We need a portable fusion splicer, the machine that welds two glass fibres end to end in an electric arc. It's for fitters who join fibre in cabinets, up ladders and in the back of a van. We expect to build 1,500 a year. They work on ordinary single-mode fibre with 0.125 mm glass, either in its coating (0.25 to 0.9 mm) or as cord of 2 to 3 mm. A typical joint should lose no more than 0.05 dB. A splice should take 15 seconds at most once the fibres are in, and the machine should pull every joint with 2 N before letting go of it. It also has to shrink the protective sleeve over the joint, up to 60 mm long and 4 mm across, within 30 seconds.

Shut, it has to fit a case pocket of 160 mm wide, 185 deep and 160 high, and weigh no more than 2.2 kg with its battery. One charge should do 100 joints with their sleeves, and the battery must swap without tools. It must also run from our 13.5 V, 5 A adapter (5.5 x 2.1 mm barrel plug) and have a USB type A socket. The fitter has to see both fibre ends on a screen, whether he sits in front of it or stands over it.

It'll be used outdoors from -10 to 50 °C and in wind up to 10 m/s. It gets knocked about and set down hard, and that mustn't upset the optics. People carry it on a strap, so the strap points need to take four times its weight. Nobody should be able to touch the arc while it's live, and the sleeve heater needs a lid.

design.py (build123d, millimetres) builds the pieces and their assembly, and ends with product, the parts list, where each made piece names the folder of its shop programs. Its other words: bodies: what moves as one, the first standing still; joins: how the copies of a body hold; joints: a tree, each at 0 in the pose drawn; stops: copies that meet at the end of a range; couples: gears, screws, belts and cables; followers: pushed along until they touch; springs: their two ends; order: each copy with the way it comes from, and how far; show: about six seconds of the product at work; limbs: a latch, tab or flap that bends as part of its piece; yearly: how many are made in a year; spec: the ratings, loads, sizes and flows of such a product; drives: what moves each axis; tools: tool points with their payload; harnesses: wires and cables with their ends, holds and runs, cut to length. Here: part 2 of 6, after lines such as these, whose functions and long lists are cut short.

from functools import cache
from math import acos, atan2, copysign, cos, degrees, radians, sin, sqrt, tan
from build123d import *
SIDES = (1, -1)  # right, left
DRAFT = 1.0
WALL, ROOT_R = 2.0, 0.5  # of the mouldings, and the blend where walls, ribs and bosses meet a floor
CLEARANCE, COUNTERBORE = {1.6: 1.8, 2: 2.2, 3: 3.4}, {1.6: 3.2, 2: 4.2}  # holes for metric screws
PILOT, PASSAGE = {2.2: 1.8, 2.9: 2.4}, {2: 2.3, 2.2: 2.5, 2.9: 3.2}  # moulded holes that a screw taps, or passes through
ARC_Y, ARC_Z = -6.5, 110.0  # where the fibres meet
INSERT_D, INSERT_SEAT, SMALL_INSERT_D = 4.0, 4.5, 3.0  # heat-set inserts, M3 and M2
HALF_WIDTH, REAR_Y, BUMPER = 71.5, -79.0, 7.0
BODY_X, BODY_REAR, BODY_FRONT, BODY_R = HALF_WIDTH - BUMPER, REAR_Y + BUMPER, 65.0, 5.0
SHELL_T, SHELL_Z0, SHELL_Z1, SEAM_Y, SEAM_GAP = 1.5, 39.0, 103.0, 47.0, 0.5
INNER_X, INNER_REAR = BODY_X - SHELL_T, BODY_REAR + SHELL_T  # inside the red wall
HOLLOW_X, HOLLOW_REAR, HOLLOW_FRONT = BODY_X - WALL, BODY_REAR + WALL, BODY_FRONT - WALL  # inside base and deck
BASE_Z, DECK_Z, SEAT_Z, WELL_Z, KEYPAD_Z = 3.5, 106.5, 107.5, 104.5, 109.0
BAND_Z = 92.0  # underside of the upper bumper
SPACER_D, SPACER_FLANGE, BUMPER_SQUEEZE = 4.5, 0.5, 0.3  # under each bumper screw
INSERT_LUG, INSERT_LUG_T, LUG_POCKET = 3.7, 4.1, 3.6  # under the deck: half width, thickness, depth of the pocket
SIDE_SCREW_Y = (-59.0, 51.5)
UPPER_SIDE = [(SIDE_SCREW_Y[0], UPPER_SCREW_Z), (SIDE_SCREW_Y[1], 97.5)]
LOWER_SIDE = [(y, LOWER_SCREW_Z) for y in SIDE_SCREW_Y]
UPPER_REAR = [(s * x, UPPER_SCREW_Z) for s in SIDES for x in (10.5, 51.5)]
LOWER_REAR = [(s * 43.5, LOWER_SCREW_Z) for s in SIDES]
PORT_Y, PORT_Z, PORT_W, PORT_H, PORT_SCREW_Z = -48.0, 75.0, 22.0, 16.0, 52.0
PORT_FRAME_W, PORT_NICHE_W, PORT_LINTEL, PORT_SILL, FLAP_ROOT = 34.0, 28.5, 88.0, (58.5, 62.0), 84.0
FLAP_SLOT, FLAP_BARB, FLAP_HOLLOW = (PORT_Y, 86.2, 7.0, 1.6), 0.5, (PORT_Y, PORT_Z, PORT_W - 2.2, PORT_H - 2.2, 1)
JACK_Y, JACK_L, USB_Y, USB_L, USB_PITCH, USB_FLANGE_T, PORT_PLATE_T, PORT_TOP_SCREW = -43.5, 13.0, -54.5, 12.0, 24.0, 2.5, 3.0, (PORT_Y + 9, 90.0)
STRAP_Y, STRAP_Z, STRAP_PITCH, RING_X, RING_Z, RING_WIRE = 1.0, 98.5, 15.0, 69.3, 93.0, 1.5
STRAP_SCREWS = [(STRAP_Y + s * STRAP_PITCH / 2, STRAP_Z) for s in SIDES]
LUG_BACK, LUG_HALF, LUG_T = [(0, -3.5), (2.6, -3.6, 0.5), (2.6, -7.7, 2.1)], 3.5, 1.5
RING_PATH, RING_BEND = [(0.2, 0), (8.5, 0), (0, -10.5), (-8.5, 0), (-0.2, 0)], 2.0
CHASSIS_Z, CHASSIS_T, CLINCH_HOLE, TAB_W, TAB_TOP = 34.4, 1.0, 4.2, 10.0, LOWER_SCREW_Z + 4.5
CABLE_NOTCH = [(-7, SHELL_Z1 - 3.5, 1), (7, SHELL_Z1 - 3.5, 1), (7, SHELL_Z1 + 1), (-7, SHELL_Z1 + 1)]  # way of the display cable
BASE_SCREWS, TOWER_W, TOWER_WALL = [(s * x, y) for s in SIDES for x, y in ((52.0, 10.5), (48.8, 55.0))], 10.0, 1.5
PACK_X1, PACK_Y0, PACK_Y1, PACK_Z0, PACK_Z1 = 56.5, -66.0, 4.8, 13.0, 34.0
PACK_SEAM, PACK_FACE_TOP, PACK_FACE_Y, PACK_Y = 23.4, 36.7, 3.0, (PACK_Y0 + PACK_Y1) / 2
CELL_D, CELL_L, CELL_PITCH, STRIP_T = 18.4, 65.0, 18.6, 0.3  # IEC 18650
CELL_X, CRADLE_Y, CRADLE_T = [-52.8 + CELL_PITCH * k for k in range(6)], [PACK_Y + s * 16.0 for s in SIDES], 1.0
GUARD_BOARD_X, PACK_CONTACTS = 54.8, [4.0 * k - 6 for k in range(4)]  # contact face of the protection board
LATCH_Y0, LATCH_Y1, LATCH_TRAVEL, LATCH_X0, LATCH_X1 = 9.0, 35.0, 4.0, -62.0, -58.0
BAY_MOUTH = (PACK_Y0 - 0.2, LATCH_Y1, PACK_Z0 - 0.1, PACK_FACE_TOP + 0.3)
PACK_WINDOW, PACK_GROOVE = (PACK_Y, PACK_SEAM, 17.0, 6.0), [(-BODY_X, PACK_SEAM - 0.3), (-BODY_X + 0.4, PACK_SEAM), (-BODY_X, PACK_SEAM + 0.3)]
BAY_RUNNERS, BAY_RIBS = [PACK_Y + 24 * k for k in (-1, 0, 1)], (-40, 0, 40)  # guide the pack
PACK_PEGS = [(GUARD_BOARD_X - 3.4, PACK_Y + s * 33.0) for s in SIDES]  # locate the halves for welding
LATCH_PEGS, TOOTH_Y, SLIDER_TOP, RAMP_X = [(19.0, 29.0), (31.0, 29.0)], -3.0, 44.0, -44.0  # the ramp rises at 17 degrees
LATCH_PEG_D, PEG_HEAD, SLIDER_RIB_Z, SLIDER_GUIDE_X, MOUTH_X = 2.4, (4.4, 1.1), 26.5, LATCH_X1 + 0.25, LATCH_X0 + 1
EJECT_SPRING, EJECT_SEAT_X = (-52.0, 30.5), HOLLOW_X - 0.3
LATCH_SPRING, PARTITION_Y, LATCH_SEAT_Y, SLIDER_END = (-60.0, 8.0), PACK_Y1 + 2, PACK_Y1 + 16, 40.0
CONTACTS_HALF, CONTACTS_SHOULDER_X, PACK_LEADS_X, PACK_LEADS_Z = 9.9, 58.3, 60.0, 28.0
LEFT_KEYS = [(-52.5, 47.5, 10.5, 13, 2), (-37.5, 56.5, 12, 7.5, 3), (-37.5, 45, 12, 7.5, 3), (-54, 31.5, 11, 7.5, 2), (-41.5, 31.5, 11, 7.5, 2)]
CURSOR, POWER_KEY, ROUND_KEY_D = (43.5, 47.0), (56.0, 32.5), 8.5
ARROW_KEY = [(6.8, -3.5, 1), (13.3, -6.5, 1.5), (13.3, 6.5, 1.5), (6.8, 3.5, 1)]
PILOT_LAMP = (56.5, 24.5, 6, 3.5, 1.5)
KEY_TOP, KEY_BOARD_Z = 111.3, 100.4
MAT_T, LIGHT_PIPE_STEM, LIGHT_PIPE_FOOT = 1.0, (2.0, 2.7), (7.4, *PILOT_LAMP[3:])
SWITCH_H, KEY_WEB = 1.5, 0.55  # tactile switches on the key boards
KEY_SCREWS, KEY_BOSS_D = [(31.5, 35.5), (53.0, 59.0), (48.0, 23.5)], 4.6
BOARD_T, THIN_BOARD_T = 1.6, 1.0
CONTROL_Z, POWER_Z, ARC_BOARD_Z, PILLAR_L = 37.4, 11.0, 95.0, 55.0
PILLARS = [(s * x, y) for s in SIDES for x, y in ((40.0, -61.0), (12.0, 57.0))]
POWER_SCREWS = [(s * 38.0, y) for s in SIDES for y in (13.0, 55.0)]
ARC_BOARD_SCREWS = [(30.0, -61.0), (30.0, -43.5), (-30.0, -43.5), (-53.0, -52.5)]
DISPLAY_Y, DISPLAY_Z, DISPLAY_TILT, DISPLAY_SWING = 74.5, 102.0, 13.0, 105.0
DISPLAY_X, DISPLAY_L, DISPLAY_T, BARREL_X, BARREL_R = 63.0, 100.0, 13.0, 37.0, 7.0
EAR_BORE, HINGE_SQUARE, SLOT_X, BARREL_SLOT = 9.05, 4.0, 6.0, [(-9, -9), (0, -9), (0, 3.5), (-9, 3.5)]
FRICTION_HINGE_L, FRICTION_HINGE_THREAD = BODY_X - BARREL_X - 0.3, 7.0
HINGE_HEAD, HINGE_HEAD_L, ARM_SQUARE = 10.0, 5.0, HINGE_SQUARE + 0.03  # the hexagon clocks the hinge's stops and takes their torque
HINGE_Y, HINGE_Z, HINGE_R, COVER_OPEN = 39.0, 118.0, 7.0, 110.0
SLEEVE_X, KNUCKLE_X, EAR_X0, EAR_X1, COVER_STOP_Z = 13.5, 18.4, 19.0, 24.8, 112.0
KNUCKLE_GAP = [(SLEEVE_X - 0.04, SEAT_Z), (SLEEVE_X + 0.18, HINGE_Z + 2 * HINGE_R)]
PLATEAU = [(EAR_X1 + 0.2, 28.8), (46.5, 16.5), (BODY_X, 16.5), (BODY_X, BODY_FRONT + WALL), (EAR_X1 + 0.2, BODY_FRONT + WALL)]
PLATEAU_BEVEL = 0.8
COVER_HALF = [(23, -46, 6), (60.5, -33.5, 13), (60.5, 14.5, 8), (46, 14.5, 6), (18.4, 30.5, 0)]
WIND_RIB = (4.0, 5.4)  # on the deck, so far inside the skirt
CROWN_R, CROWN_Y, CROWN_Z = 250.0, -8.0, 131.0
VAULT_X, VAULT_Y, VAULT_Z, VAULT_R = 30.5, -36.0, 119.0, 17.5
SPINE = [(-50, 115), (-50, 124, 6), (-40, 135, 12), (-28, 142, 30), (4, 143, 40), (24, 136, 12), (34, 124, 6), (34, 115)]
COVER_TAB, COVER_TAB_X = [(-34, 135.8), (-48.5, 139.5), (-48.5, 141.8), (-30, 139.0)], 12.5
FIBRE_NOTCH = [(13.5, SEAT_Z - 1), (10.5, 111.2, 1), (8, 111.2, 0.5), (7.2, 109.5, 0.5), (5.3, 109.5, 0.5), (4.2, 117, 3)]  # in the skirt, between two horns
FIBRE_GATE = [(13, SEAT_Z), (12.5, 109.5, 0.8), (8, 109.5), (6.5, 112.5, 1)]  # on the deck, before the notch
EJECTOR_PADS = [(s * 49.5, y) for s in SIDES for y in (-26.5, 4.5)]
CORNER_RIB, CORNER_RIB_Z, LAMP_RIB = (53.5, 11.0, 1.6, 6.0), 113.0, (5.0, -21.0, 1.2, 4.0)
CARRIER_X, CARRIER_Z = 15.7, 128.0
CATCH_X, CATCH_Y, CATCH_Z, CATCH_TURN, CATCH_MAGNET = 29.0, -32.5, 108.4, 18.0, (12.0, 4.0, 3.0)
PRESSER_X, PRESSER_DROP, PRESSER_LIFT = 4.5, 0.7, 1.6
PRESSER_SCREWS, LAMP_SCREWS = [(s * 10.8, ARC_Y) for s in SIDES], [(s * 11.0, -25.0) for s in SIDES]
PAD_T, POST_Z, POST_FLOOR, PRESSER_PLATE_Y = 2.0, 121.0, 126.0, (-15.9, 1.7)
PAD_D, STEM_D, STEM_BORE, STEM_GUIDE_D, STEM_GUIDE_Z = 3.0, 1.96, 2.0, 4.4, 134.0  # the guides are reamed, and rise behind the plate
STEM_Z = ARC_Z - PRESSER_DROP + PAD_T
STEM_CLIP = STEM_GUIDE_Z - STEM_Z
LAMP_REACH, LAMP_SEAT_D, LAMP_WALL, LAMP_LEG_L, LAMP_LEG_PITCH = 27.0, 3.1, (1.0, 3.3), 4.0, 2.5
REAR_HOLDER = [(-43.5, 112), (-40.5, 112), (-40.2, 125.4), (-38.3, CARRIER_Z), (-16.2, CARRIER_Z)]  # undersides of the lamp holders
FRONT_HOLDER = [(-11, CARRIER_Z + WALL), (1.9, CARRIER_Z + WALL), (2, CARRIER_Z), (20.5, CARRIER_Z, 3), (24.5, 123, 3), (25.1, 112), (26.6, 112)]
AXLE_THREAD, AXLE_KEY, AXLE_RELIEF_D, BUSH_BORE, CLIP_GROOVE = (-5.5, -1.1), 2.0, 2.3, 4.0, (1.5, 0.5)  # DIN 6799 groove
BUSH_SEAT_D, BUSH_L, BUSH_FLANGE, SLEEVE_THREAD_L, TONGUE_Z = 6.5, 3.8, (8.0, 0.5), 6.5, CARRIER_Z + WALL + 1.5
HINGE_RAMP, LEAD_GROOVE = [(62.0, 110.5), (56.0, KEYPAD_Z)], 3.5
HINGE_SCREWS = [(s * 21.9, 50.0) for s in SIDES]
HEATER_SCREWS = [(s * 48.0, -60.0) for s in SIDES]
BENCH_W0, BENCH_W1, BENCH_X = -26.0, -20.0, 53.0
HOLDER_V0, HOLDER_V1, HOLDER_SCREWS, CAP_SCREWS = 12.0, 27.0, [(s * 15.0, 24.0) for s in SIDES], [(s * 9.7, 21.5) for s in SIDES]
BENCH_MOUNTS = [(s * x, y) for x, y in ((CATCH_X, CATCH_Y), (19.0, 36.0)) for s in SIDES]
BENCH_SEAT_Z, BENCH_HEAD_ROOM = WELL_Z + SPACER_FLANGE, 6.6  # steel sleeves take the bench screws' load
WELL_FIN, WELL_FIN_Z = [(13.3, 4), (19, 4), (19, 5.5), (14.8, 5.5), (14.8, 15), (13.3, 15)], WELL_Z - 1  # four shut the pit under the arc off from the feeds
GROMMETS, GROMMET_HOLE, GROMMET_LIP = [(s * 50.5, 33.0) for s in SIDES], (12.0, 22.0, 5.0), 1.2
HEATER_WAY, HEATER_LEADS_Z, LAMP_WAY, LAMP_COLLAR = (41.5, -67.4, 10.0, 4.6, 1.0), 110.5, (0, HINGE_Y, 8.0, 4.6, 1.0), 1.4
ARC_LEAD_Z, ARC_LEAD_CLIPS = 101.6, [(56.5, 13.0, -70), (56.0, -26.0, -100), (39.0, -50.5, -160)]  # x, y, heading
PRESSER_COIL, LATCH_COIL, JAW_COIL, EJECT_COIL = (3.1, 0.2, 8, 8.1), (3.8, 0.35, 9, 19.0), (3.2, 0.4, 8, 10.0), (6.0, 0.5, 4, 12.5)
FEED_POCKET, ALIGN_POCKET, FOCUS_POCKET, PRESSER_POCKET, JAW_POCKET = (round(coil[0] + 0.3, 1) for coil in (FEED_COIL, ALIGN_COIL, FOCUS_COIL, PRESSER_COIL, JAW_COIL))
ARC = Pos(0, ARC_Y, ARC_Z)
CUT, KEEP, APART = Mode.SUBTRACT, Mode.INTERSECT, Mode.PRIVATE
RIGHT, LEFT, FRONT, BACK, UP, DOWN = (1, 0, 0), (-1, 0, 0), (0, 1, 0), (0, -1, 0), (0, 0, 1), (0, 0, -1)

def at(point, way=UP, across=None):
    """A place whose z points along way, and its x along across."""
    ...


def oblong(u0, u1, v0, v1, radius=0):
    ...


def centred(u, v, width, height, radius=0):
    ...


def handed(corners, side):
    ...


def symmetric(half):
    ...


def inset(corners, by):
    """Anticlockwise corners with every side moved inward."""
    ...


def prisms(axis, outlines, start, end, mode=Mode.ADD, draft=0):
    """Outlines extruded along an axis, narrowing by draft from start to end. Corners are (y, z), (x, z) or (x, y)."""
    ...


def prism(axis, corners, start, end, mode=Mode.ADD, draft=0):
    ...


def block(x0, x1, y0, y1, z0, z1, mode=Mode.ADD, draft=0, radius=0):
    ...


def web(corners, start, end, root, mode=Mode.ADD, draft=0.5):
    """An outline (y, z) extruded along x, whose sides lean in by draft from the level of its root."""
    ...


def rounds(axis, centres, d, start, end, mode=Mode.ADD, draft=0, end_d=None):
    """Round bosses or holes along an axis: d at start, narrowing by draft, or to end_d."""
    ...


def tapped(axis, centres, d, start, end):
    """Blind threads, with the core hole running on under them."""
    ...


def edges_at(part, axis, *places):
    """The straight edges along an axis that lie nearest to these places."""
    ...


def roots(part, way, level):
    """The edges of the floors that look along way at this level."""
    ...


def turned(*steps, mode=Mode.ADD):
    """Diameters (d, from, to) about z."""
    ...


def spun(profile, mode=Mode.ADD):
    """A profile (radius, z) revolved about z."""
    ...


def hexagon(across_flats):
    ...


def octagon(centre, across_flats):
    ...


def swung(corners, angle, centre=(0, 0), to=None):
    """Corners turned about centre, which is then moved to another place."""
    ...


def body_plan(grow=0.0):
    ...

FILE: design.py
def shell_panel(y0, y1):
    """The part of the red wall between y0 and y1."""
    prism("z", body_plan(), SHELL_Z0, SHELL_Z1)
    prism("z", body_plan(-SHELL_T), SHELL_Z0, SHELL_Z1, CUT)
    block(-70, 70, y0, y1, 0, 110, KEEP)
    rounds("x", UPPER_SIDE + LOWER_SIDE, CLEARANCE[3], -70, 70, CUT)


def make_rear_shell():
    with BuildPart() as p:
        shell_panel(-80, SEAM_Y - SEAM_GAP / 2)
        rounds("y", UPPER_REAR + LOWER_REAR, CLEARANCE[3], -80, -60, CUT)
        prism("x", centred(PORT_Y, PORT_Z, PORT_W, PORT_H, 2), -70, -60, CUT)
        rounds("x", [(PORT_Y, PORT_SCREW_Z)], CLEARANCE[3], -70, -60, CUT)
        prism("x", centred(*FLAP_SLOT), -70, -60, CUT)
        rounds("x", [PORT_TOP_SCREW], CLEARANCE[2], -70, -60, CUT)
        rounds("x", [PORT_TOP_SCREW], 4.5, -BODY_X, -BODY_X + 1.15, CUT, end_d=CLEARANCE[2])
        rounds("x", STRAP_SCREWS, CLINCH_HOLE, -70, 70, CUT)
    return p.part


def make_front_shell():
    with BuildPart() as p:
        shell_panel(SEAM_Y + SEAM_GAP / 2, 80)
        prism("y", CABLE_NOTCH, 60, 70, CUT)
    return p.part


def screw_towers(wall=0.0):
    """Outlines of the base's hollow screw towers, so far inside their faces; the front two run on into its wall."""
    half = TOWER_W / 2
    return [inset(oblong(x - half, x + half, y - half, HOLLOW_FRONT + TOWER_WALL if k % 2 else y + half, 0.5), wall) for k, (x, y) in enumerate(BASE_SCREWS)]


def make_base():
    floor, half = BASE_Z + WALL, TAB_W / 2 + 0.3
    tab_seats = [oblong(-INNER_X - 0.1, INNER_X + 0.1, y - half, y + half, 0.2) for y in SIDE_SCREW_Y] + [oblong(x - half, x + half, INNER_REAR - 0.1, HOLLOW_REAR + 1, 0.2) for x, _ in LOWER_REAR]
    with BuildPart() as p:
        prism("z", body_plan(), SHELL_Z0, BASE_Z, draft=0.5)
        prism("z", body_plan(-WALL), SHELL_Z0, floor, CUT, 0.5)
        prisms("z", tab_seats, SHELL_Z0, CHASSIS_Z, CUT, 0.5)  # locate it on the chassis plate's tabs
        # Battery bay, screw towers and latch channel
        for y in BAY_RUNNERS:
            block(-INNER_X, INNER_X, y - 0.7, y + 0.7, floor, PACK_Z0 - 0.1, draft=0.5)
        block(-HOLLOW_X - 1, HOLLOW_X + 1, PACK_Y1 + 0.2, PARTITION_Y, floor, CHASSIS_Z - 0.4, draft=0.5)
        for x in BAY_RIBS:
            block(x - 0.9, x + 0.9, HOLLOW_REAR - 0.8, PACK_Y0 - 0.15, floor, CHASSIS_Z, draft=0.5)
        for s in SIDES:
            lip, rib = PACK_Y + s * CONTACTS_HALF, PACK_Y + s * (CONTACTS_HALF + 4)
            prism("z", [(PACK_X1 - 0.1, rib), (PACK_X1 - 0.1, lip), (CONTACTS_SHOULDER_X - 0.1, lip), (CONTACTS_SHOULDER_X - 0.1, rib - s * 1.8), (INNER_X, rib - s * 1.8), (INNER_X, rib)], floor, PACK_LEADS_Z - 6, draft=0.5)
            block(PACK_X1 - 0.1, CONTACTS_SHOULDER_X - 0.1, lip, rib, floor, CHASSIS_Z, draft=0.5)
        prisms("z", screw_towers(), floor, CHASSIS_Z, draft=0.5)
        rounds("z", POWER_SCREWS, 5, floor, POWER_Z, draft=DRAFT)
        block(LATCH_X1 + 0.15, LATCH_X1 + 1.85, PARTITION_Y - 1, SLIDER_END + 1, floor, SLIDER_RIB_Z, draft=0.5)
        prisms("z", [oblong(EJECT_SEAT_X - 4, INNER_X, EJECT_SPRING[0] + s * 2, EJECT_SPRING[0] + s * 4.1) for s in SIDES], floor, EJECT_SPRING[1] + 2, draft=0.5)
        fillet(roots(p, UP, floor), ROOT_R)
        block(LATCH_X0 - 0.15, LATCH_X1 + 0.1, PARTITION_Y, SLIDER_END + 1, floor, floor + 1, CUT)
        prisms("z", screw_towers(TOWER_WALL), BASE_Z, CHASSIS_Z - WALL, CUT, 0.5)
        rounds("z", BASE_SCREWS, CLEARANCE[3], BASE_Z, CHASSIS_Z, CUT)
        rounds("z", POWER_SCREWS, PILOT[2.2], POWER_Z, floor - 0.3, CUT)
        prism("y", swung(symmetric([(1.1, -1.3, 1), (1.2, 7)]), 0, to=(PACK_LEADS_X, PACK_LEADS_Z)), PACK_Y1, PARTITION_Y, CUT)  # grips the battery leads
        prism("x", centred(EJECT_SPRING[0], EJECT_SPRING[1] + EJECT_COIL[0] / 2, EJECT_COIL[0] + 0.1, 2 * EJECT_COIL[0], EJECT_COIL[0] / 2), PACK_X1, EJECT_SEAT_X, CUT)  # cradle of the eject spring
        prism("x", oblong(*BAY_MOUTH), -BODY_X - 0.5, MOUTH_X, CUT)
    return p.part


def make_chassis_plate():
    """Roof of the battery bay; its six tabs take the lower case screws"""
    top = CHASSIS_Z + CHASSIS_T

    def tab(face, s):
        return handed([(face - 6, CHASSIS_Z), (face, CHASSIS_Z, 2 * CHASSIS_T), (face, TAB_TOP), (face - CHASSIS_T, TAB_TOP), (face - CHASSIS_T, top, CHASSIS_T), (face - 6, top)], s)

    with BuildPart() as p:
        block(-INNER_X + 3, INNER_X - 3, INNER_REAR + 3, HOLLOW_FRONT - 1.5, CHASSIS_Z, top, radius=2)
        block(LATCH_X0 + 0.3, -50, 23, 41, CHASSIS_Z, top)
        block(50, HOLLOW_X - 0.3, PACK_Y - 12, PACK_Y + 12, CHASSIS_Z, top)
        prism("z", [(-70, -9), (RAMP_X + 1, -9, 1), (RAMP_X + 1, 3, 1), (SLIDER_GUIDE_X, 3, 1), (SLIDER_GUIDE_X, 23), (-70, 23)], CHASSIS_Z, top, CUT)  # its edge guides the latch close to the tooth
        block(-30, 30, 22, 48, CHASSIS_Z, top, CUT, radius=4)
        prisms("z", [centred(*place, *GROMMET_HOLE) for place in GROMMETS], CHASSIS_Z, top, CUT)
        for s in SIDES:
            for y in SIDE_SCREW_Y:
                prism("y", tab(INNER_X, s), y - TAB_W / 2, y + TAB_W / 2)
        for x, _ in LOWER_REAR:
            prism("x", tab(-INNER_REAR, -1), x - TAB_W / 2, x + TAB_W / 2)
        rounds("x", LOWER_SIDE, CLINCH_HOLE, -70, 70, CUT)
        rounds("y", LOWER_REAR, CLINCH_HOLE, -80, -60, CUT)
        rounds("z", BASE_SCREWS, CLINCH_HOLE, CHASSIS_Z, top, CUT)
    return p.part


def key_shapes(side, grow, z0, z1, mode=Mode.ADD):
    """The keys of one keypad, or their holes."""
    if side > 0:
        rounds("z", [CURSOR, POWER_KEY], ROUND_KEY_D + 2 * grow, z0, z1, mode)
        prisms("z", [swung(inset(ARROW_KEY, -grow), turn, to=CURSOR) for turn in (0, 90, 180, 270)], z0, z1, mode)
    else:
        prisms("z", [inset(centred(*key), -grow) for key in LEFT_KEYS], z0, z1, mode)


def key_centres(side):
    if side < 0:
        return [key[:2] for key in LEFT_KEYS]
    return [CURSOR, POWER_KEY, *(swung([(10, 0)], turn, to=CURSOR)[0] for turn in (0, 90, 180, 270))]


def lug_pocket(place, roof):
    """Cores the lug over a case insert; the bumper hides it."""
    return oblong(place[0] - 2.1, place[0] + 2.1, place[1] + 3.6, roof, 0.6)


def deck_ear(side):
    low, inner, outer = DISPLAY_Z - BARREL_R, BODY_X - FRICTION_HINGE_L, BODY_X - 0.1
    with BuildPart(mode=APART) as p:
        prism("x", [(BODY_FRONT + 0.3, 99), (DISPLAY_Y - 4.5, low), (DISPLAY_Y, low), (DISPLAY_Y, KEYPAD_Z), (BODY_FRONT + 0.1, KEYPAD_Z)], -70, 70)
        rounds("x", [(DISPLAY_Y, DISPLAY_Z)], 2 * BARREL_R, -70, 70)
        prism("y", handed([(inner + 0.1, low - 1), (outer, low - 1), (outer, KEYPAD_Z + 1), (inner + 0.1, KEYPAD_Z + 1), (inner, DISPLAY_Z)], side), 60, 90, KEEP)
    return p.part


def hinge_head_seat():
    """The hexagon in an ear, turned so that the hinge's stops lie at the ends of the display's swing."""
    return swung(hexagon(HINGE_HEAD - 0.04), DISPLAY_SWING / 2 - 90, to=(DISPLAY_Y, DISPLAY_Z))


def make_deck():
    under, front, plan, pillar_top = DECK_Z - WALL, BODY_FRONT + WALL, symmetric(COVER_HALF), CONTROL_Z + BOARD_T + PILLAR_L
    bench, skirt, seat = ARC_Z + BENCH_W1, COVER_HALF[1][0], symmetric([(23.5, -49, 9), (63.5, -35.7, 16), (63.5, 17), (46.5, 17), (EAR_X1 + 1, 30.8)])
    opening = symmetric([(13.5, -29.5, 2), (13.5, -13.5, 1), (52.5, -13.5, 2), (52.5, 12, 2), (13.5, 12, 1), (13.5, 29.5, 2)])
    with BuildPart() as p:
        block(-70, 70, -80, 70, SHELL_Z1, DECK_Z)
        prism("z", seat, DECK_Z, SEAT_Z)
        block(-30, 30, BODY_FRONT, front, DECK_Z, KEYPAD_Z)
        for s in SIDES:
            prism("z", handed(PLATEAU, s), DECK_Z, KEYPAD_Z)
        chamfer([e for e in roots(p, UP, KEYPAD_Z) if e.center().Y < PLATEAU[0][1]], PLATEAU_BEVEL)
        prism("z", symmetric([(BODY_X, BODY_REAR, BODY_R), (BODY_X, front)]), SHELL_Z1, KEYPAD_Z, KEEP, 0.5)
        prism("z", body_plan(-WALL), SHELL_Z1, under, CUT, 0.5)
        for s in SIDES:
            prism("z", handed([(x, min(y, HOLLOW_FRONT)) for x, y, _ in inset(PLATEAU, WALL)], s), SHELL_Z1, KEYPAD_Z - WALL, CUT, 0.5)
        # Splice well inside its wind rib, with a gate for the fibre at each side
        prism("z", inset(plan, WIND_RIB[0]), WELL_Z - WALL, SEAT_Z + 2)
        prism("z", inset(plan, WIND_RIB[1]), SEAT_Z + 2, WELL_Z, CUT, 3)
        prism("z", swung(opening, 0, to=(0, ARC_Y)), WELL_Z - WALL, WELL_Z + 1, CUT)
        prisms("z", [centred(x - copysign(1, x), ARC_Y + s * v, 4.6, 2.6, 1.2) for x, v in HOLDER_SCREWS for s in SIDES], WELL_Z - WALL, WELL_Z, CUT)  # for the key that sets the electrodes
        for s in SIDES:
            web(swung(symmetric(FIBRE_GATE), 0, to=(ARC_Y, 0)), s * (skirt + 0.4), s * (skirt + 2.4), SEAT_Z, draft=DRAFT)
            web(swung(symmetric(FIBRE_GATE[2:]), 0, to=(ARC_Y, 0)), s * (skirt - WIND_RIB[0]), s * (skirt - WIND_RIB[1]), SEAT_Z + 2, draft=DRAFT)
            prism("x", swung(symmetric([(1.6, ARC_Z - 1.6), (1.6, 111), (3, 113)]), 0, to=(ARC_Y, 0)), s * 53, s * 64, CUT)
        # Display ears, and the tongue that shields the display cable
        for s in SIDES:
            add(deck_ear(s))
            prisms("z", [centred(s * (42.7 + 8.2 * k), BODY_FRONT + 1.3, 6.6, 2.9, 0.6) for k in range(3)], DISPLAY_Z - BARREL_R, KEYPAD_Z - WALL, CUT, DRAFT)
            prism("x", hinge_head_seat(), s * BODY_X, s * (BODY_X - HINGE_HEAD_L), CUT)
        rounds("x", [(DISPLAY_Y, DISPLAY_Z)], EAR_BORE, -70, 70, CUT)  # the friction hinges slide in
        block(-5, 5, front - 1, front + 2.8, SHELL_Z1, DISPLAY_Z + 3)
        # Lugs and bosses underneath
        for s in SIDES:
            for (y, z), roof in zip(UPPER_SIDE, (under, KEYPAD_Z - WALL)):
                block(s * (INNER_X - INSERT_LUG_T), s * (INNER_X + 1), y - INSERT_LUG, y + INSERT_LUG, roof, z - INSERT_LUG, draft=0.5)
                prism("x", lug_pocket((y, z), roof), s * BODY_X, s * (BODY_X - LUG_POCKET), CUT, DRAFT)
            block(s * INNER_X, s * BODY_X, -65, 60, BAND_Z, SHELL_Z1, CUT)
            block(s * 52.7, s * 54.5, ARC_Y - 13.5, ARC_Y + 15, WELL_Z - WALL, 95.5, draft=0.5)  # dust wall
            rounds("x", UPPER_SIDE, INSERT_D, s * (INNER_X + 0.1), s * (INNER_X - INSERT_SEAT), CUT)
            key_shapes(s, 0.15, KEYPAD_Z - WALL, KEYPAD_Z, CUT)
            prism("z", handed(inset(centred(*PILOT_LAMP), -0.1), s), KEYPAD_Z - WALL, KEYPAD_Z, CUT)
            rounds("z", handed(KEY_SCREWS, s), KEY_BOSS_D, KEYPAD_Z - WALL, KEY_BOARD_Z + BOARD_T, draft=DRAFT)
            rounds("z", handed(KEY_SCREWS, s), PILOT[2.2], KEY_BOARD_Z, KEYPAD_Z - 1.4, CUT, 0.5)
        for x, z in UPPER_REAR:
            block(x - INSERT_LUG, x + INSERT_LUG, INNER_REAR - 1, INNER_REAR + INSERT_LUG_T, under, z - INSERT_LUG, draft=0.5)
            prism("y", lug_pocket((x, z), under), BODY_REAR, BODY_REAR + LUG_POCKET, CUT, DRAFT)
        block(-57, 57, BODY_REAR, INNER_REAR, BAND_Z, SHELL_Z1, CUT)
        rounds("y", UPPER_REAR, INSERT_D, INNER_REAR - 0.1, INNER_REAR + INSERT_SEAT, CUT)
        rounds("z", PILLARS, 7.6, under, pillar_top, draft=0.5)
        rounds("z", PILLARS, INSERT_D, pillar_top, pillar_top + INSERT_SEAT, CUT)
        rounds("z", PILLARS, 3.8, pillar_top, under, CUT, 0.5)
        rounds("z", ARC_BOARD_SCREWS, 6, under, ARC_BOARD_Z + BOARD_T, draft=DRAFT)
        rounds("z", ARC_BOARD_SCREWS, PILOT[2.9], ARC_BOARD_Z, under, CUT, 0.5)
        for mounts, d in ((BENCH_MOUNTS[:2], 7.4), (BENCH_MOUNTS[2:], 9.4)):
            rounds("z", mounts, d, under, bench, draft=0.5)
        rounds("z", BENCH_MOUNTS[:2], 9, WELL_Z, CATCH_Z - 0.4, draft=DRAFT)
        rounds("z", BENCH_MOUNTS, SPACER_D + 0.4, bench, under, CUT, 0.5)
        rounds("z", BENCH_MOUNTS, BENCH_HEAD_ROOM, CATCH_Z, BENCH_SEAT_Z - SPACER_FLANGE, CUT, 0.5)
        rounds("z", HINGE_SCREWS, CLEARANCE[3], under, 110, CUT)
        prisms("z", [[(a * x, ARC_Y + b * v) for x, v in WELL_FIN] for a in SIDES for b in SIDES], WELL_FIN_Z, bench + 0.2, draft=0.5)
        rounds("z", HEATER_SCREWS, PASSAGE[2.2], under, DECK_Z, CUT)
        # Ways of the leads, a collar that lines the hinge bracket's slot, and the clips of the front electrode's lead
        prism("z", centred(*HEATER_WAY), under, DECK_Z, CUT)
        prism("z", inset(centred(*LAMP_WAY), -LAMP_COLLAR), DECK_Z, KEYPAD_Z + 0.3, draft=0.5)
        prism("z", centred(*LAMP_WAY), KEYPAD_Z + 0.3, under, CUT, 0.5)
        prisms("z", [swung(centred(0, s * 1.3, 4, 1.4), turn, to=(x, y)) for x, y, turn in ARC_LEAD_CLIPS for s in SIDES], under, ARC_LEAD_Z - 1.6, draft=0.5)
    return p.part


def keypad(side):
    """A silicone mat with a seat for the light pipe and three spacer sleeves; each key hangs in a thin web, with a plunger down to its switch."""
    top, under = KEYPAD_Z - WALL, KEYPAD_Z - WALL - MAT_T
    mat = [(27.5, 30.4), (47.2, 19), (61.5, 19), (61.5, 46.5), (58.2, 46.5), (58.2, 62.5), (27.5, 62.5)]
    with BuildPart() as sheet:
        prism("z", handed(mat, side), under, top)
        key_shapes(side, 0.8, under + KEY_WEB, top, CUT)
        prism("z", handed(inset(centred(*PILOT_LAMP[:2], *LIGHT_PIPE_FOOT), 0.03), side), under, top, CUT)
    with BuildPart() as p:
        key_shapes(side, 0, under, KEY_TOP)
        fillet(p.edges().group_by(Axis.Z)[-1], 0.7)
        add(sheet.part)
        rounds("z", key_centres(side), 3.4, under, KEY_BOARD_Z + BOARD_T + SWITCH_H + 0.25, draft=5)
        rounds("z", handed(KEY_SCREWS, side), KEY_BOSS_D + 2 * MAT_T, under, KEY_BOARD_Z + BOARD_T)
        rounds("z", handed(KEY_SCREWS, side), KEY_BOSS_D, top, KEY_BOARD_Z, CUT)
    return p.part


def make_right_keypad():
    return keypad(1)


def make_left_keypad():
    return keypad(-1)


@cache
def make_light_pipe():
    """A pilot lamp's lens; its foot sits in the key mat under the deck, and its stem reaches down to the LED."""
    with BuildPart() as p:
        prism("z", centred(0, 0, *PILOT_LAMP[2:]), 0, WALL + 0.3, draft=DRAFT)
        fillet(p.edges().group_by(Axis.Z)[-1], 0.3)
        prism("z", centred(0, 0, *LIGHT_PIPE_FOOT), 0, -MAT_T)
        rounds("z", [(0, 0)], LIGHT_PIPE_STEM[0], -MAT_T, -MAT_T - LIGHT_PIPE_STEM[1], draft=DRAFT)
    return p.part


def make_port_flap():
    """Its rim plugs the shell's window; it is lifted by the tab, bends at the thin root along its top, and hangs by a barbed tongue."""
    y, z, width, height = FLAP_SLOT
    tongue = symmetric([(height / 2, 0), (height / 2, SHELL_T), (height / 2 + FLAP_BARB, SHELL_T), (height / 2 + FLAP_BARB, SHELL_T + 0.8), (0.6, SHELL_T + 2.5)])
    half, low, face = PORT_W / 2 + 0.7, PORT_Z - PORT_H / 2 - 0.7, -BODY_X - 1.5
    tab = swung(symmetric([(5.5, PORT_SILL[1] + 1, 1), (9, low + 1.5)]), 0, to=(PORT_Y, 0))
    with BuildPart() as p:
        prism("x", swung(symmetric([(half, low, 2), (half, PORT_LINTEL - 0.2)]), 0, to=(PORT_Y, 0)), -BODY_X, face, draft=10)
        prism("x", tab, -BODY_X, face - 0.8)
        prism("x", inset(centred(PORT_Y, PORT_Z, PORT_W, PORT_H, 2), -0.15), -BODY_X, -INNER_X - 0.2)
        prism("y", swung(tongue, -90, to=(-BODY_X, z)), y - width / 2, y + width / 2)
        prism("x", centred(PORT_Y, FLAP_ROOT, PORT_NICHE_W, 1), face, face + 0.6, CUT)
        prism("x", centred(*FLAP_HOLLOW), -BODY_X - 0.6, -INNER_X, CUT)
    return p.part


def make_port_plate():
    """Carries both sockets behind the shell's window"""
    x0, x1, usb_screws = -INNER_X, -INNER_X + PORT_PLATE_T, [(USB_Y, PORT_Z + s * USB_PITCH / 2) for s in SIDES]
    with BuildPart() as p:
        prism("x", swung(symmetric([(4.5, 47.5, 2), (4.5, 56, 2), (15, 58, 2), (15, BAND_Z + 1.5, 2)]), 0, to=(PORT_Y, 0)), x0, x1)
        rounds("x", [(PORT_Y, PORT_SCREW_Z)], CLINCH_HOLE, x0, x1, CUT)
        rounds("x", [(JACK_Y, PORT_Z)], 8.2, x0, x1, CUT)  # for the DC socket's M8 x 1
        prism("x", centred(USB_Y, PORT_Z, 6.2, 13.6), x0, x1, CUT)
        prism("x", centred(*FLAP_SLOT[:2], 7.6, 3.6), x0, x1, CUT)  # room for the flap's barb
        rounds("x", [*usb_screws, PORT_TOP_SCREW], 2, x0, x1, CUT)
    return p.part


def make_dc_socket():
    with BuildPart() as p:
        turned((10, 0, 2), (8, 0, -8), (6.5, -8, -JACK_L))
        turned((5.6, 2, -9), mode=CUT)  # barrel plug 5.5 x 2.1
        turned((2, -9, 1))
    return p.part


def make_socket_nut():
    with BuildPart() as p:
        prism("z", hexagon(10), 0, 2)
        turned((8, 0, 2), mode=CUT)
    return p.part


def make_usb_socket():
    with BuildPart() as p:
        prism("z", centred(0, 0, 8, USB_PITCH + 5, 2), 0, -USB_FLANGE_T)
        prism("z", centred(0, 0, 8, 16), -USB_FLANGE_T, -USB_L)
        prism("z", centred(0, 0, 5.8, 13.2), 0, 3)
        prism("z", centred(0, 0, 5.12, 12.5), 3, -6, CUT)  # USB 2.0 type A
        prism("z", centred(1.1, 0, 1.84, 11.1), -6, 2.4)
        rounds("z", [(0, s * USB_PITCH / 2) for s in SIDES], CLEARANCE[2], 0, -USB_FLANGE_T, CUT)
    return p.part


def eye_pin(start):
    """The tapered room of the ring in a strap lug."""
    with BuildPart(mode=APART) as p:
        rounds("y", [(RING_X - BODY_X, RING_Z - STRAP_Z)], RING_WIRE + 0.7, -5, start, draft=-2.2)
    return p.part


@cache
def make_strap_lug():
    """x out from the shell, z up, about the middle between its screws."""
    with BuildPart() as p:
        prism("y", [*LUG_BACK, (BUMPER, -7.7, 2.1), (BUMPER, -1.5, 2), (2.5, 0.5, 1.5), (2.5, LUG_HALF - 0.3, 0.5), (0, LUG_HALF - 0.2)], -5, 5)
        prism("x", centred(0, 0, 7.8, 20), 0, BUMPER, KEEP, 1.5)
        prism("x", centred(0, 0, STRAP_PITCH + 7.5, 2 * LUG_HALF, 3), 0, LUG_T, draft=3)
        add(eye_pin(5), mode=CUT)
        rounds("x", [(s * STRAP_PITCH / 2, 0) for s in SIDES], 3.6, LUG_T, 0, CUT, end_d=CLEARANCE[3])
    return p.part


@cache
def make_strap_ring():
    """A triangle of wire whose ends meet inside the lug."""
    with BuildPart() as p:
        with BuildLine(Plane.YZ) as path:
            FilletPolyline(*RING_PATH, radius=RING_BEND)
        with BuildSketch(Plane(path.line @ 0, z_dir=path.line % 0)):
            Circle(RING_WIRE / 2)
        sweep()
    return p.part


# ---------------------------------------------------------------- Battery and latch


def pack_half(outer_z, inner_z):
    """A half shell of the battery, from the seam outward. Two cradles and the ribs along one wall hold the cells; a lead runs along the other."""
    face, ribbed = 0.1 - BODY_X, copysign(1, PACK_SEAM - inner_z)
    plan = [(face, PACK_Y0, 1), (PACK_X1, PACK_Y0, 1), (PACK_X1, PACK_Y1, 1), (LATCH_X1, PACK_Y1), (face, PACK_FACE_Y, 1)]
    prism("z", plan, PACK_SEAM, outer_z, draft=0.5)
    hollow = prism("z", inset(plan, 1.5), PACK_SEAM, inner_z, APART, 0.5)
    add(hollow.fillet(0.4, roots(hollow, (0, 0, -ribbed), inner_z)), mode=CUT)
    prisms("z", [oblong(face + 1, CELL_X[-1] + CELL_D / 2, y - CRADLE_T / 2, y + CRADLE_T / 2) for y in CRADLE_Y], inner_z, (inner_z + PACK_SEAM) / 2, draft=0.5)
    prisms("y", [octagon((x, PACK_SEAM), CELL_D) for x in CELL_X], CRADLE_Y[1] - 1, CRADLE_Y[0] + 1, CUT)
    prisms("z", [centred(x, PACK_Y + ribbed * (CELL_L / 2 + STRIP_T + 1), 1.2, 2) for x in CELL_X[:5]], inner_z, PACK_SEAM, draft=0.5)
    for s in SIDES:  # slots for the protection board
        block(GUARD_BOARD_X - 2.3, PACK_X1 - 0.8, PACK_Y + s * 28, PACK_Y + s * 34.6, inner_z, PACK_SEAM, draft=0.5)
    rounds("z", PACK_PEGS, 3.6, inner_z, PACK_SEAM, draft=0.5)
    prism("z", oblong(GUARD_BOARD_X - 1.1, GUARD_BOARD_X + 0.3, PACK_Y - 32.2, PACK_Y + 32.2), PACK_SEAM, inner_z, CUT, 0.5)
    prism("x", centred(*PACK_WINDOW), PACK_X1 + 1, GUARD_BOARD_X, CUT)
    prism("y", PACK_GROOVE, PACK_Y0, PACK_Y1, CUT)


def make_battery_tray():
    with BuildPart() as p:
        pack_half(PACK_Z0, PACK_SEAM - CELL_D / 2)
        rounds("z", PACK_PEGS, 1.4, PACK_SEAM, PACK_SEAM + 1.8, draft=3)
    return p.part


def make_battery_lid():
    with BuildPart() as p:
        pack_half(PACK_Z1, PACK_Z1 - 1.2)
        rounds("z", PACK_PEGS, 1.5, PACK_SEAM, PACK_SEAM + 2.5, CUT)
        block(-BODY_X + 0.2, -INNER_X - 0.1, PACK_Y0 + 1, PACK_FACE_Y - 1, PACK_Z1, PACK_FACE_TOP, radius=0.5)
        prism("z", [(LATCH_X1 + 0.1, TOOTH_Y), (RAMP_X, 1.2), (RAMP_X, 2.2), (LATCH_X1 + 0.1, 2.2)], PACK_Z1, PACK_FACE_TOP)  # ramped catch
    return p.part


@cache
def make_cell():
    with BuildPart() as p:
        spun([(0, 0), (8.8, 0), (CELL_D / 2, 0.5), (CELL_D / 2, 63.3), (8.8, 63.8), (3.3, 63.8), (3.3, CELL_L), (0, CELL_L)])
    return p.part


def cell_strip(cells):
    with BuildPart() as p:
        prism("z", centred(0, 0, CELL_PITCH * (cells - 1) + 8, 8, 1), 0, STRIP_T)
    return p.part


@cache
def make_bridge_strip():
    return cell_strip(4)


@cache
def make_end_strip():
    return cell_strip(2)


def make_battery_contacts():
    """A block of four spring contacts, whose shoulders slide down behind two lips of the base"""
    with BuildPart() as p:
        for x, half in ((PACK_X1 + 0.5, CONTACTS_HALF), (CONTACTS_SHOULDER_X, CONTACTS_HALF + 2)):
            block(x, HOLLOW_X - 0.3, PACK_Y - half, PACK_Y + half, PACK_Z0 - 0.1, CHASSIS_Z)
        rounds("x", [(PACK_Y + y, PACK_SEAM) for y in PACK_CONTACTS], 2, PACK_X1 + 0.5, GUARD_BOARD_X)
    return p.part

def make_latch_slider():
    """Its tooth stands before the battery's catch until the button is pushed along"""
    y0 = PARTITION_Y + LATCH_TRAVEL
    side = [(LATCH_SEAT_Y, BASE_Z + WALL + 0.1), (SLIDER_END, BASE_Z + WALL + 0.1), (SLIDER_END, 34.2), (21, 34.2), (21, SLIDER_TOP), (TOOTH_Y, SLIDER_TOP), (TOOTH_Y, 34.4), (0.5, 34.4), (0.5, 37), (y0, 37), (y0, 10.2), (LATCH_SEAT_Y, 10.2)]
    arm = [(19, SLIDER_TOP - WALL, 1), (TOOTH_Y + WALL, SLIDER_TOP - WALL, 1), (TOOTH_Y + WALL, 39, 1), (y0 + WALL, 39)]
    pocket = [(LATCH_SEAT_Y + WALL, 7.6, 1), (SLIDER_END - WALL, 7.6, 1), (SLIDER_END - WALL, 32.2, 1), (19, 32.2), *arm, (y0 + WALL, 12.2, 1), (LATCH_SEAT_Y + WALL, 12.2)]
    with BuildPart() as p:
        prism("x", side, LATCH_X0, LATCH_X1, draft=0.5)
        prism("x", pocket, LATCH_X1, LATCH_X0 + WALL, CUT, DRAFT)
        prism("x", oblong(TOOTH_Y + 0.5, TOOTH_Y + 4.5, SHELL_Z0 + 0.5, SLIDER_TOP - 0.5, 0.5), LATCH_X0, 0.2 - INNER_X, draft=5)  # the shell backs the tooth
        fillet(roots(p, RIGHT, LATCH_X0 + WALL), ROOT_R)
        rounds("x", LATCH_PEGS, LATCH_PEG_D + 0.1, LATCH_X0, LATCH_X1, CUT)
    return p.part


def make_latch_button(staked=True):
    """Its two pegs are staked hot behind the slider's web."""
    (head_d, head_h), back = PEG_HEAD, LATCH_X0 + WALL
    arrow = [(27, 21.4), (21.5, 21.4), (21.5, 20), (17.5, 22), (21.5, 24), (21.5, 22.6), (27, 22.6)]
    with BuildPart() as p:
        prism("x", oblong(LATCH_Y0, LATCH_Y1, PACK_Z0 + 0.1, PACK_FACE_TOP, 1), LATCH_X0, -BODY_X)
        fillet(p.edges().group_by(Axis.X)[0], 0.5)
        prism("x", arrow, -BODY_X, -BODY_X + 0.4, CUT)  # arrow that shows the way to push
        rounds("x", LATCH_PEGS, LATCH_PEG_D, LATCH_X0, back if staked else back + head_h * (head_d / LATCH_PEG_D) ** 2)
        if staked:
            rounds("x", LATCH_PEGS, head_d, back, back + head_h)
    return p.part


# ---------------------------------------------------------------- Wind cover


@cache
def cover_form(wall):
    """The cover's outer body, or with a wall its hollow: a crowned skirt, a vault over each clamp, and the spine."""
    bottom = SEAT_Z - (1 if wall else 0)
    with BuildPart(mode=APART) as vault:
        spun([(0, VAULT_Y + wall), (VAULT_R - wall, VAULT_Y + wall, 12 - wall), (VAULT_R - wall, HINGE_Y), (0, HINGE_Y)])
    with BuildPart(mode=APART) as p:
        with Locations(at((0, CROWN_Y, CROWN_Z - CROWN_R), RIGHT, DOWN)):
            Sphere(CROWN_R - wall)
        block(-70, 70, -55, 40, bottom, 150, KEEP)
        add([at((s * VAULT_X, 0, VAULT_Z), FRONT, DOWN) * vault.solid() for s in SIDES])
        for s in SIDES:  # facets that fall toward the keypads
            facet = Plane((s * 40, 2, 136), z_dir=(s * 0.36, 0.72, 1)).offset(-wall)
            split(bisect_by=facet, keep=Keep.BOTTOM)
        spine = web(inset(SPINE[::-1], wall), wall - KNUCKLE_X + 0.1, KNUCKLE_X - 0.1 - wall, SPINE[0][1] - 1, APART, 0.7)
        add(spine.fillet(3 - wall, [e for e in spine.edges() if abs(e.center().X) > 1 and e.center().Z > SPINE[0][1] + wall + 1]))
        prism("z", inset(symmetric(COVER_HALF), wall), bottom, 146, KEEP, 1.5)
    return p.part


@cache
def cover_fittings():
    """Bosses, corner ribs and ejector pads inside the cover, and the hollow posts whose rims frame the magnets."""
    length, width, height = CATCH_MAGNET
    with BuildPart(mode=APART) as p:
        rounds("z", LAMP_SCREWS, 6, 145, CARRIER_Z + WALL, draft=0.5)
        rounds("z", PRESSER_SCREWS, 6.2, 145, TONGUE_Z, draft=0.5)
        for x, y in EJECTOR_PADS:
            roof = CROWN_Z - CROWN_R + sqrt((CROWN_R - WALL) ** 2 - x**2 - (y - CROWN_Y) ** 2)
            rounds("z", [(x, y)], 5, roof + 1, roof - 0.6, draft=10)
        for s in SIDES:
            prism("z", handed(centred(*CORNER_RIB), s), CROWN_Z, CORNER_RIB_Z, draft=0.5)
            with Locations(Pos(s * CATCH_X, CATCH_Y) * Rot(0, 0, s * CATCH_TURN)):
                prism("z", centred(0, 0, length + 2.6, width + 2.6, 1), 136, CATCH_Z + 0.4, draft=0.5)
                prism("z", oblong(-0.7, 0.7, -10, -width / 2), 132, CATCH_Z + 5, draft=0.5)
                prism("z", centred(0, 0, length - 0.8, width - 0.4, 0.6), CATCH_Z, 137, CUT, 0.5)
                prism("z", centred(0, 0, length + 0.2, width + 0.2), CATCH_Z, CATCH_Z + height, CUT, 0.5)
    return p.part


def make_wind_cover():
    hinge = (HINGE_Y, HINGE_Z)
    heel = swung([hinge, (HINGE_Y + 9, HINGE_Z - 2), (HINGE_Y + 9, COVER_STOP_Z), (HINGE_Y, COVER_STOP_Z)], COVER_OPEN, hinge)
    nose, low, high = HINGE_Y + HINGE_R, HINGE_Z - HINGE_R, HINGE_Z + HINGE_R
    knuckle = [(29, low), (nose, low, HINGE_R - 0.1), (nose, high, HINGE_R - 0.1), (29, high)]
    with BuildPart() as hollow:
        add(cover_form(WALL))
        add(cover_fittings(), mode=CUT)
    with BuildPart() as tab:
        prism("x", COVER_TAB, -20, 20)
        block(-COVER_TAB_X, COVER_TAB_X, -48, -20, 135, 145, KEEP, DRAFT, 5)
    with BuildPart() as p:
        add(cover_form(0))
        add(tab.part)
        for s in SIDES:
            prism("x", knuckle, s * SLEEVE_X, s * KNUCKLE_X, draft=DRAFT)
            prism("x", heel, s * SLEEVE_X, s * KNUCKLE_X, draft=0.5)  # lands on the bracket when open
            prism("x", [(max(y, 32), z, r or 1) for y, z, r in inset(knuckle, 1.8)], s * KNUCKLE_X, s * (SLEEVE_X + 2.5), CUT, DRAFT)
            rounds("x", [hinge], 6.6, s * SLEEVE_X, s * KNUCKLE_X, draft=DRAFT)
        prism("y", symmetric(KNUCKLE_GAP), COVER_HALF[-1][1], 50, CUT)
        add(hollow.part, mode=CUT)
        for s in SIDES:
            prism("x", swung(symmetric(FIBRE_NOTCH), 0, to=(ARC_Y, 0)), s * 56, s * 62, CUT)
        rounds("x", [hinge], BUSH_BORE, -KNUCKLE_X, KNUCKLE_X, CUT)
        prism("x", [(23, SEAT_Z - 1), (28, HINGE_Z - HINGE_R), (32, HINGE_Z - HINGE_R), (32, SEAT_Z - 1)], -35, 35, CUT)
        block(-LEAD_GROOVE, LEAD_GROOVE, 27, 32, SEAT_Z - 1, HINGE_Z - 4, CUT, DRAFT)  # way of the lamp leads
        rounds("z", LAMP_SCREWS, PILOT[2.9], CARRIER_Z, 139.3, CUT, 0.5)
        rounds("z", PRESSER_SCREWS, SMALL_INSERT_D, CARRIER_Z, 136, CUT)
        rounds("z", PRESSER_SCREWS, 2.8, 136, 140.5, CUT, DRAFT)
    return p.part


def lamp_place(side):
    """A red lamp on the far end of an optical axis, pointing at the arc."""
    return ARC * Rot(-side * 45, 0, 0) * at((0, 0, LAMP_REACH), DOWN)


def lamp_box(side, back, floor, half):
    """A box sunk into a holder's plate; the lamp sits in its sloping end."""

    def section(reach, end, low, high):
        return [*((ARC_Y + side * (reach * sqrt(2) - z + ARC_Z), z) for z in (high, low)), (end, low), (end + side * 0.1, high)]

    web(section(LAMP_REACH - LAMP_WALL[1], back, floor, CARRIER_Z), -half, half, CARRIER_Z, draft=DRAFT)
    web(section(LAMP_REACH - LAMP_WALL[0], back - side * 2.4, floor + 1.6, CARRIER_Z + WALL), 1.6 - half, half - 1.6, CARRIER_Z + WALL, CUT, DRAFT)
    with Locations(lamp_place(side)):
        turned((LAMP_SEAT_D, 0, 5), mode=CUT)


def make_rear_lamp_holder():
    top = CARRIER_Z + WALL
    back = [(-16.2, top), (-39, top), (-41.8, 126), (-42.1, 113.5), (-43.5, 113.5)]
    with BuildPart() as p:
        prism("x", REAR_HOLDER + back, -20, 20)
        prisms("z", [handed(centred(*LAMP_RIB), s) for s in SIDES], CARRIER_Z, CARRIER_Z - 1, draft=DRAFT)
        lamp_box(-1, -41, 123, 7.5)
        web([*back, (-43.5, 110), (-16.2, 110)], -CARRIER_X - 0.2, CARRIER_X + 0.2, 110, KEEP)
        rounds("z", LAMP_SCREWS, PASSAGE[2.9], CARRIER_Z, top, CUT)
    return p.part


def make_front_lamp_holder():
    """Also the baffle over the lamp leads, which two ribs grip; its tongue is clamped above the presser plate."""
    top = CARRIER_Z + WALL
    back = [(26.2, 123.8, 4), (21.5, top, 4), (5, top), (4.5, TONGUE_Z), (-11, TONGUE_Z)]
    with BuildPart() as p:
        prism("x", FRONT_HOLDER + back, -20, 20)
        lamp_box(1, 24.3, 124.5, 7)
        web([FRONT_HOLDER[-1], *back, (-11, 112)], -CARRIER_X - 0.2, CARRIER_X + 0.2, 110, KEEP)
        for s in SIDES:
            web([(26, 112), (28.2, 112), (27.9, 122, 0.6), (25.6, 122)], s * 0.75, s * 1.95, 112)
        block(-7.2, 7.2, -12, -2, top, top + 2, CUT, radius=0.8)
        rounds("z", PRESSER_SCREWS, PASSAGE[2], top, top + 2, CUT)
    return p.part


def make_presser_plate(bore=STEM_BORE):
    """Each post houses a spring and guides a stem."""
    posts, screws, top = [(s * PRESSER_X, ARC_Y) for s in SIDES], PRESSER_SCREWS, CARRIER_Z + WALL
    with BuildPart() as p:
        block(-CARRIER_X, CARRIER_X, *PRESSER_PLATE_Y, top, CARRIER_Z, draft=DRAFT)
        rounds("z", posts, 6.6, CARRIER_Z, POST_FLOOR, draft=DRAFT)
        rounds("z", posts, 5.6, CARRIER_Z, POST_Z, draft=DRAFT)
        rounds("z", posts, STEM_GUIDE_D, top, STEM_GUIDE_Z, draft=DRAFT)
        rounds("z", screws, 4, CARRIER_Z, CARRIER_Z - 1, draft=DRAFT)
        rounds("z", posts, PRESSER_POCKET, POST_Z, POST_FLOOR, CUT, 0.5)
        rounds("z", posts, bore, POST_FLOOR, STEM_GUIDE_Z, CUT)
        rounds("z", screws, PASSAGE[2], POST_Z, top, CUT)
        block(-2, 2, -0.8, 0.6, CARRIER_Z, top, CUT, DRAFT)
    return p.part


@cache
def make_presser_stem():
    """From the top of its pad upward; the collar takes the spring and stops on the post."""
    r, stop, (groove_d, groove_w) = STEM_D / 2, POST_Z - PRESSER_LIFT - STEM_Z, CLIP_GROOVE
    groove = [(r, STEM_CLIP), (groove_d / 2, STEM_CLIP), (groove_d / 2, STEM_CLIP + groove_w), (r, STEM_CLIP + groove_w)]
    with BuildPart() as p:
        spun([(0, -0.8), (0.65, -0.8), (0.65, 0), (1.3, 0), (1.3, stop - 1.6), (2, stop - 0.9), (2, stop), (r, stop), *groove, (r, STEM_CLIP + 1.3), (0.8, STEM_CLIP + 1.5), (0, STEM_CLIP + 1.5)])
    return p.part


@cache
def make_presser_pad():
    """Its lapped sole presses the bare glass into the groove. Being round, it keeps 1 from the lead-in however the stem turns."""
    with BuildPart() as p:
        turned((PAD_D, 0, PAD_T))
        turned((1.45, PAD_T, PAD_T - 1), mode=CUT)  # for the stem's spigot
    return p.part


@cache
def make_lamp():
    with BuildPart() as p:
        spun([(0, 0), (1.9, 0), (1.9, 1), (1.5, 1), (1.5, 5.16, 1.4), (0, 5.16)])
        for s in SIDES:
            prism("z", centred(s * LAMP_LEG_PITCH / 2, 0, 0.5, 0.5), 0, -LAMP_LEG_L)
    return p.part


def make_hinge_bracket():
    """Two ears with the bushes' seats in line; the cover's heels land on the ridge between them."""
    hinge, back = [(HINGE_Y, HINGE_Z)], HINGE_Y - HINGE_R
    with BuildPart() as p:
        for s in SIDES:
            prism("x", [(back, DECK_Z), (64.8, DECK_Z), (64.8, 110.5), (*HINGE_RAMP[0], 2.1), (HINGE_Y + 5, 119), (back, HINGE_Z)], s * EAR_X0, s * EAR_X1)
            rounds("x", hinge, 2 * HINGE_R, s * EAR_X0, s * EAR_X1)
        fillet(edges_at(p, "x", (HINGE_Y + HINGE_R, HINGE_Z + 0.1)), 2.1)
        prism("x", [(back, DECK_Z), (64.8, DECK_Z), (64.8, 110.5), *HINGE_RAMP, (50, KEYPAD_Z), (50, COVER_STOP_Z), (45, COVER_STOP_Z), (45, KEYPAD_Z), (back, KEYPAD_Z)], -EAR_X0, EAR_X0)
        rounds("x", hinge, BUSH_SEAT_D, -30, 30, CUT)
        tapped("z", HINGE_SCREWS, 3, DECK_Z, DECK_Z + 5.5)
        rounds("z", BENCH_MOUNTS[2:], BENCH_HEAD_ROOM, DECK_Z, BENCH_SEAT_Z + 3.2, CUT)  # over the bench screws' heads
        prism("z", inset(centred(*LAMP_WAY), -LAMP_COLLAR - 0.15), DECK_Z, KEYPAD_Z, CUT)
    return p.part


def make_hinge_sleeve():
    """Both axles screw into it; its heel keys it to the cover, and the lamp leads run round its middle groove."""
    hinge, r = (HINGE_Y, HINGE_Z), HINGE_R - 0.5
    heel = [(30.6, HINGE_Z - r, 0.5), (HINGE_Y, HINGE_Z - r), hinge, *swung([(HINGE_Y - r, HINGE_Z)], -degrees(acos(r / (HINGE_Y - 30.6))), hinge), (30.6, HINGE_Z)]
    with BuildPart() as p:
        rounds("x", [hinge], 11.5, -LEAD_GROOVE, LEAD_GROOVE)
        block(-LEAD_GROOVE, LEAD_GROOVE, 30, HINGE_Y - 3, HINGE_Z - HINGE_R, HINGE_Z + HINGE_R, CUT)
        for s in SIDES:
            rounds("x", [hinge], 2 * r, s * LEAD_GROOVE, s * SLEEVE_X)
            prism("x", heel, s * LEAD_GROOVE, s * SLEEVE_X)
            tapped("x", [hinge], 3, s * SLEEVE_X, s * (SLEEVE_X - SLEEVE_THREAD_L))
    return p.part


@cache
def make_hinge_bush():
    """Pressed into an ear from inside as far as its flange, which takes the knuckle's thrust."""
    r, flange, back = BUSH_SEAT_D / 2 + 0.02, BUSH_FLANGE[0] / 2, -BUSH_FLANGE[1]
    with BuildPart() as p:
        spun([(BUSH_BORE / 2, back), (flange, back), (flange, 0), (r, 0), (r, BUSH_L - 0.2), (r - 0.2, BUSH_L), (BUSH_BORE / 2, BUSH_L)])
        chamfer(p.edges().filter_by(GeomType.CIRCLE).group_by(SortBy.RADIUS)[0], 0.2)
    return p.part
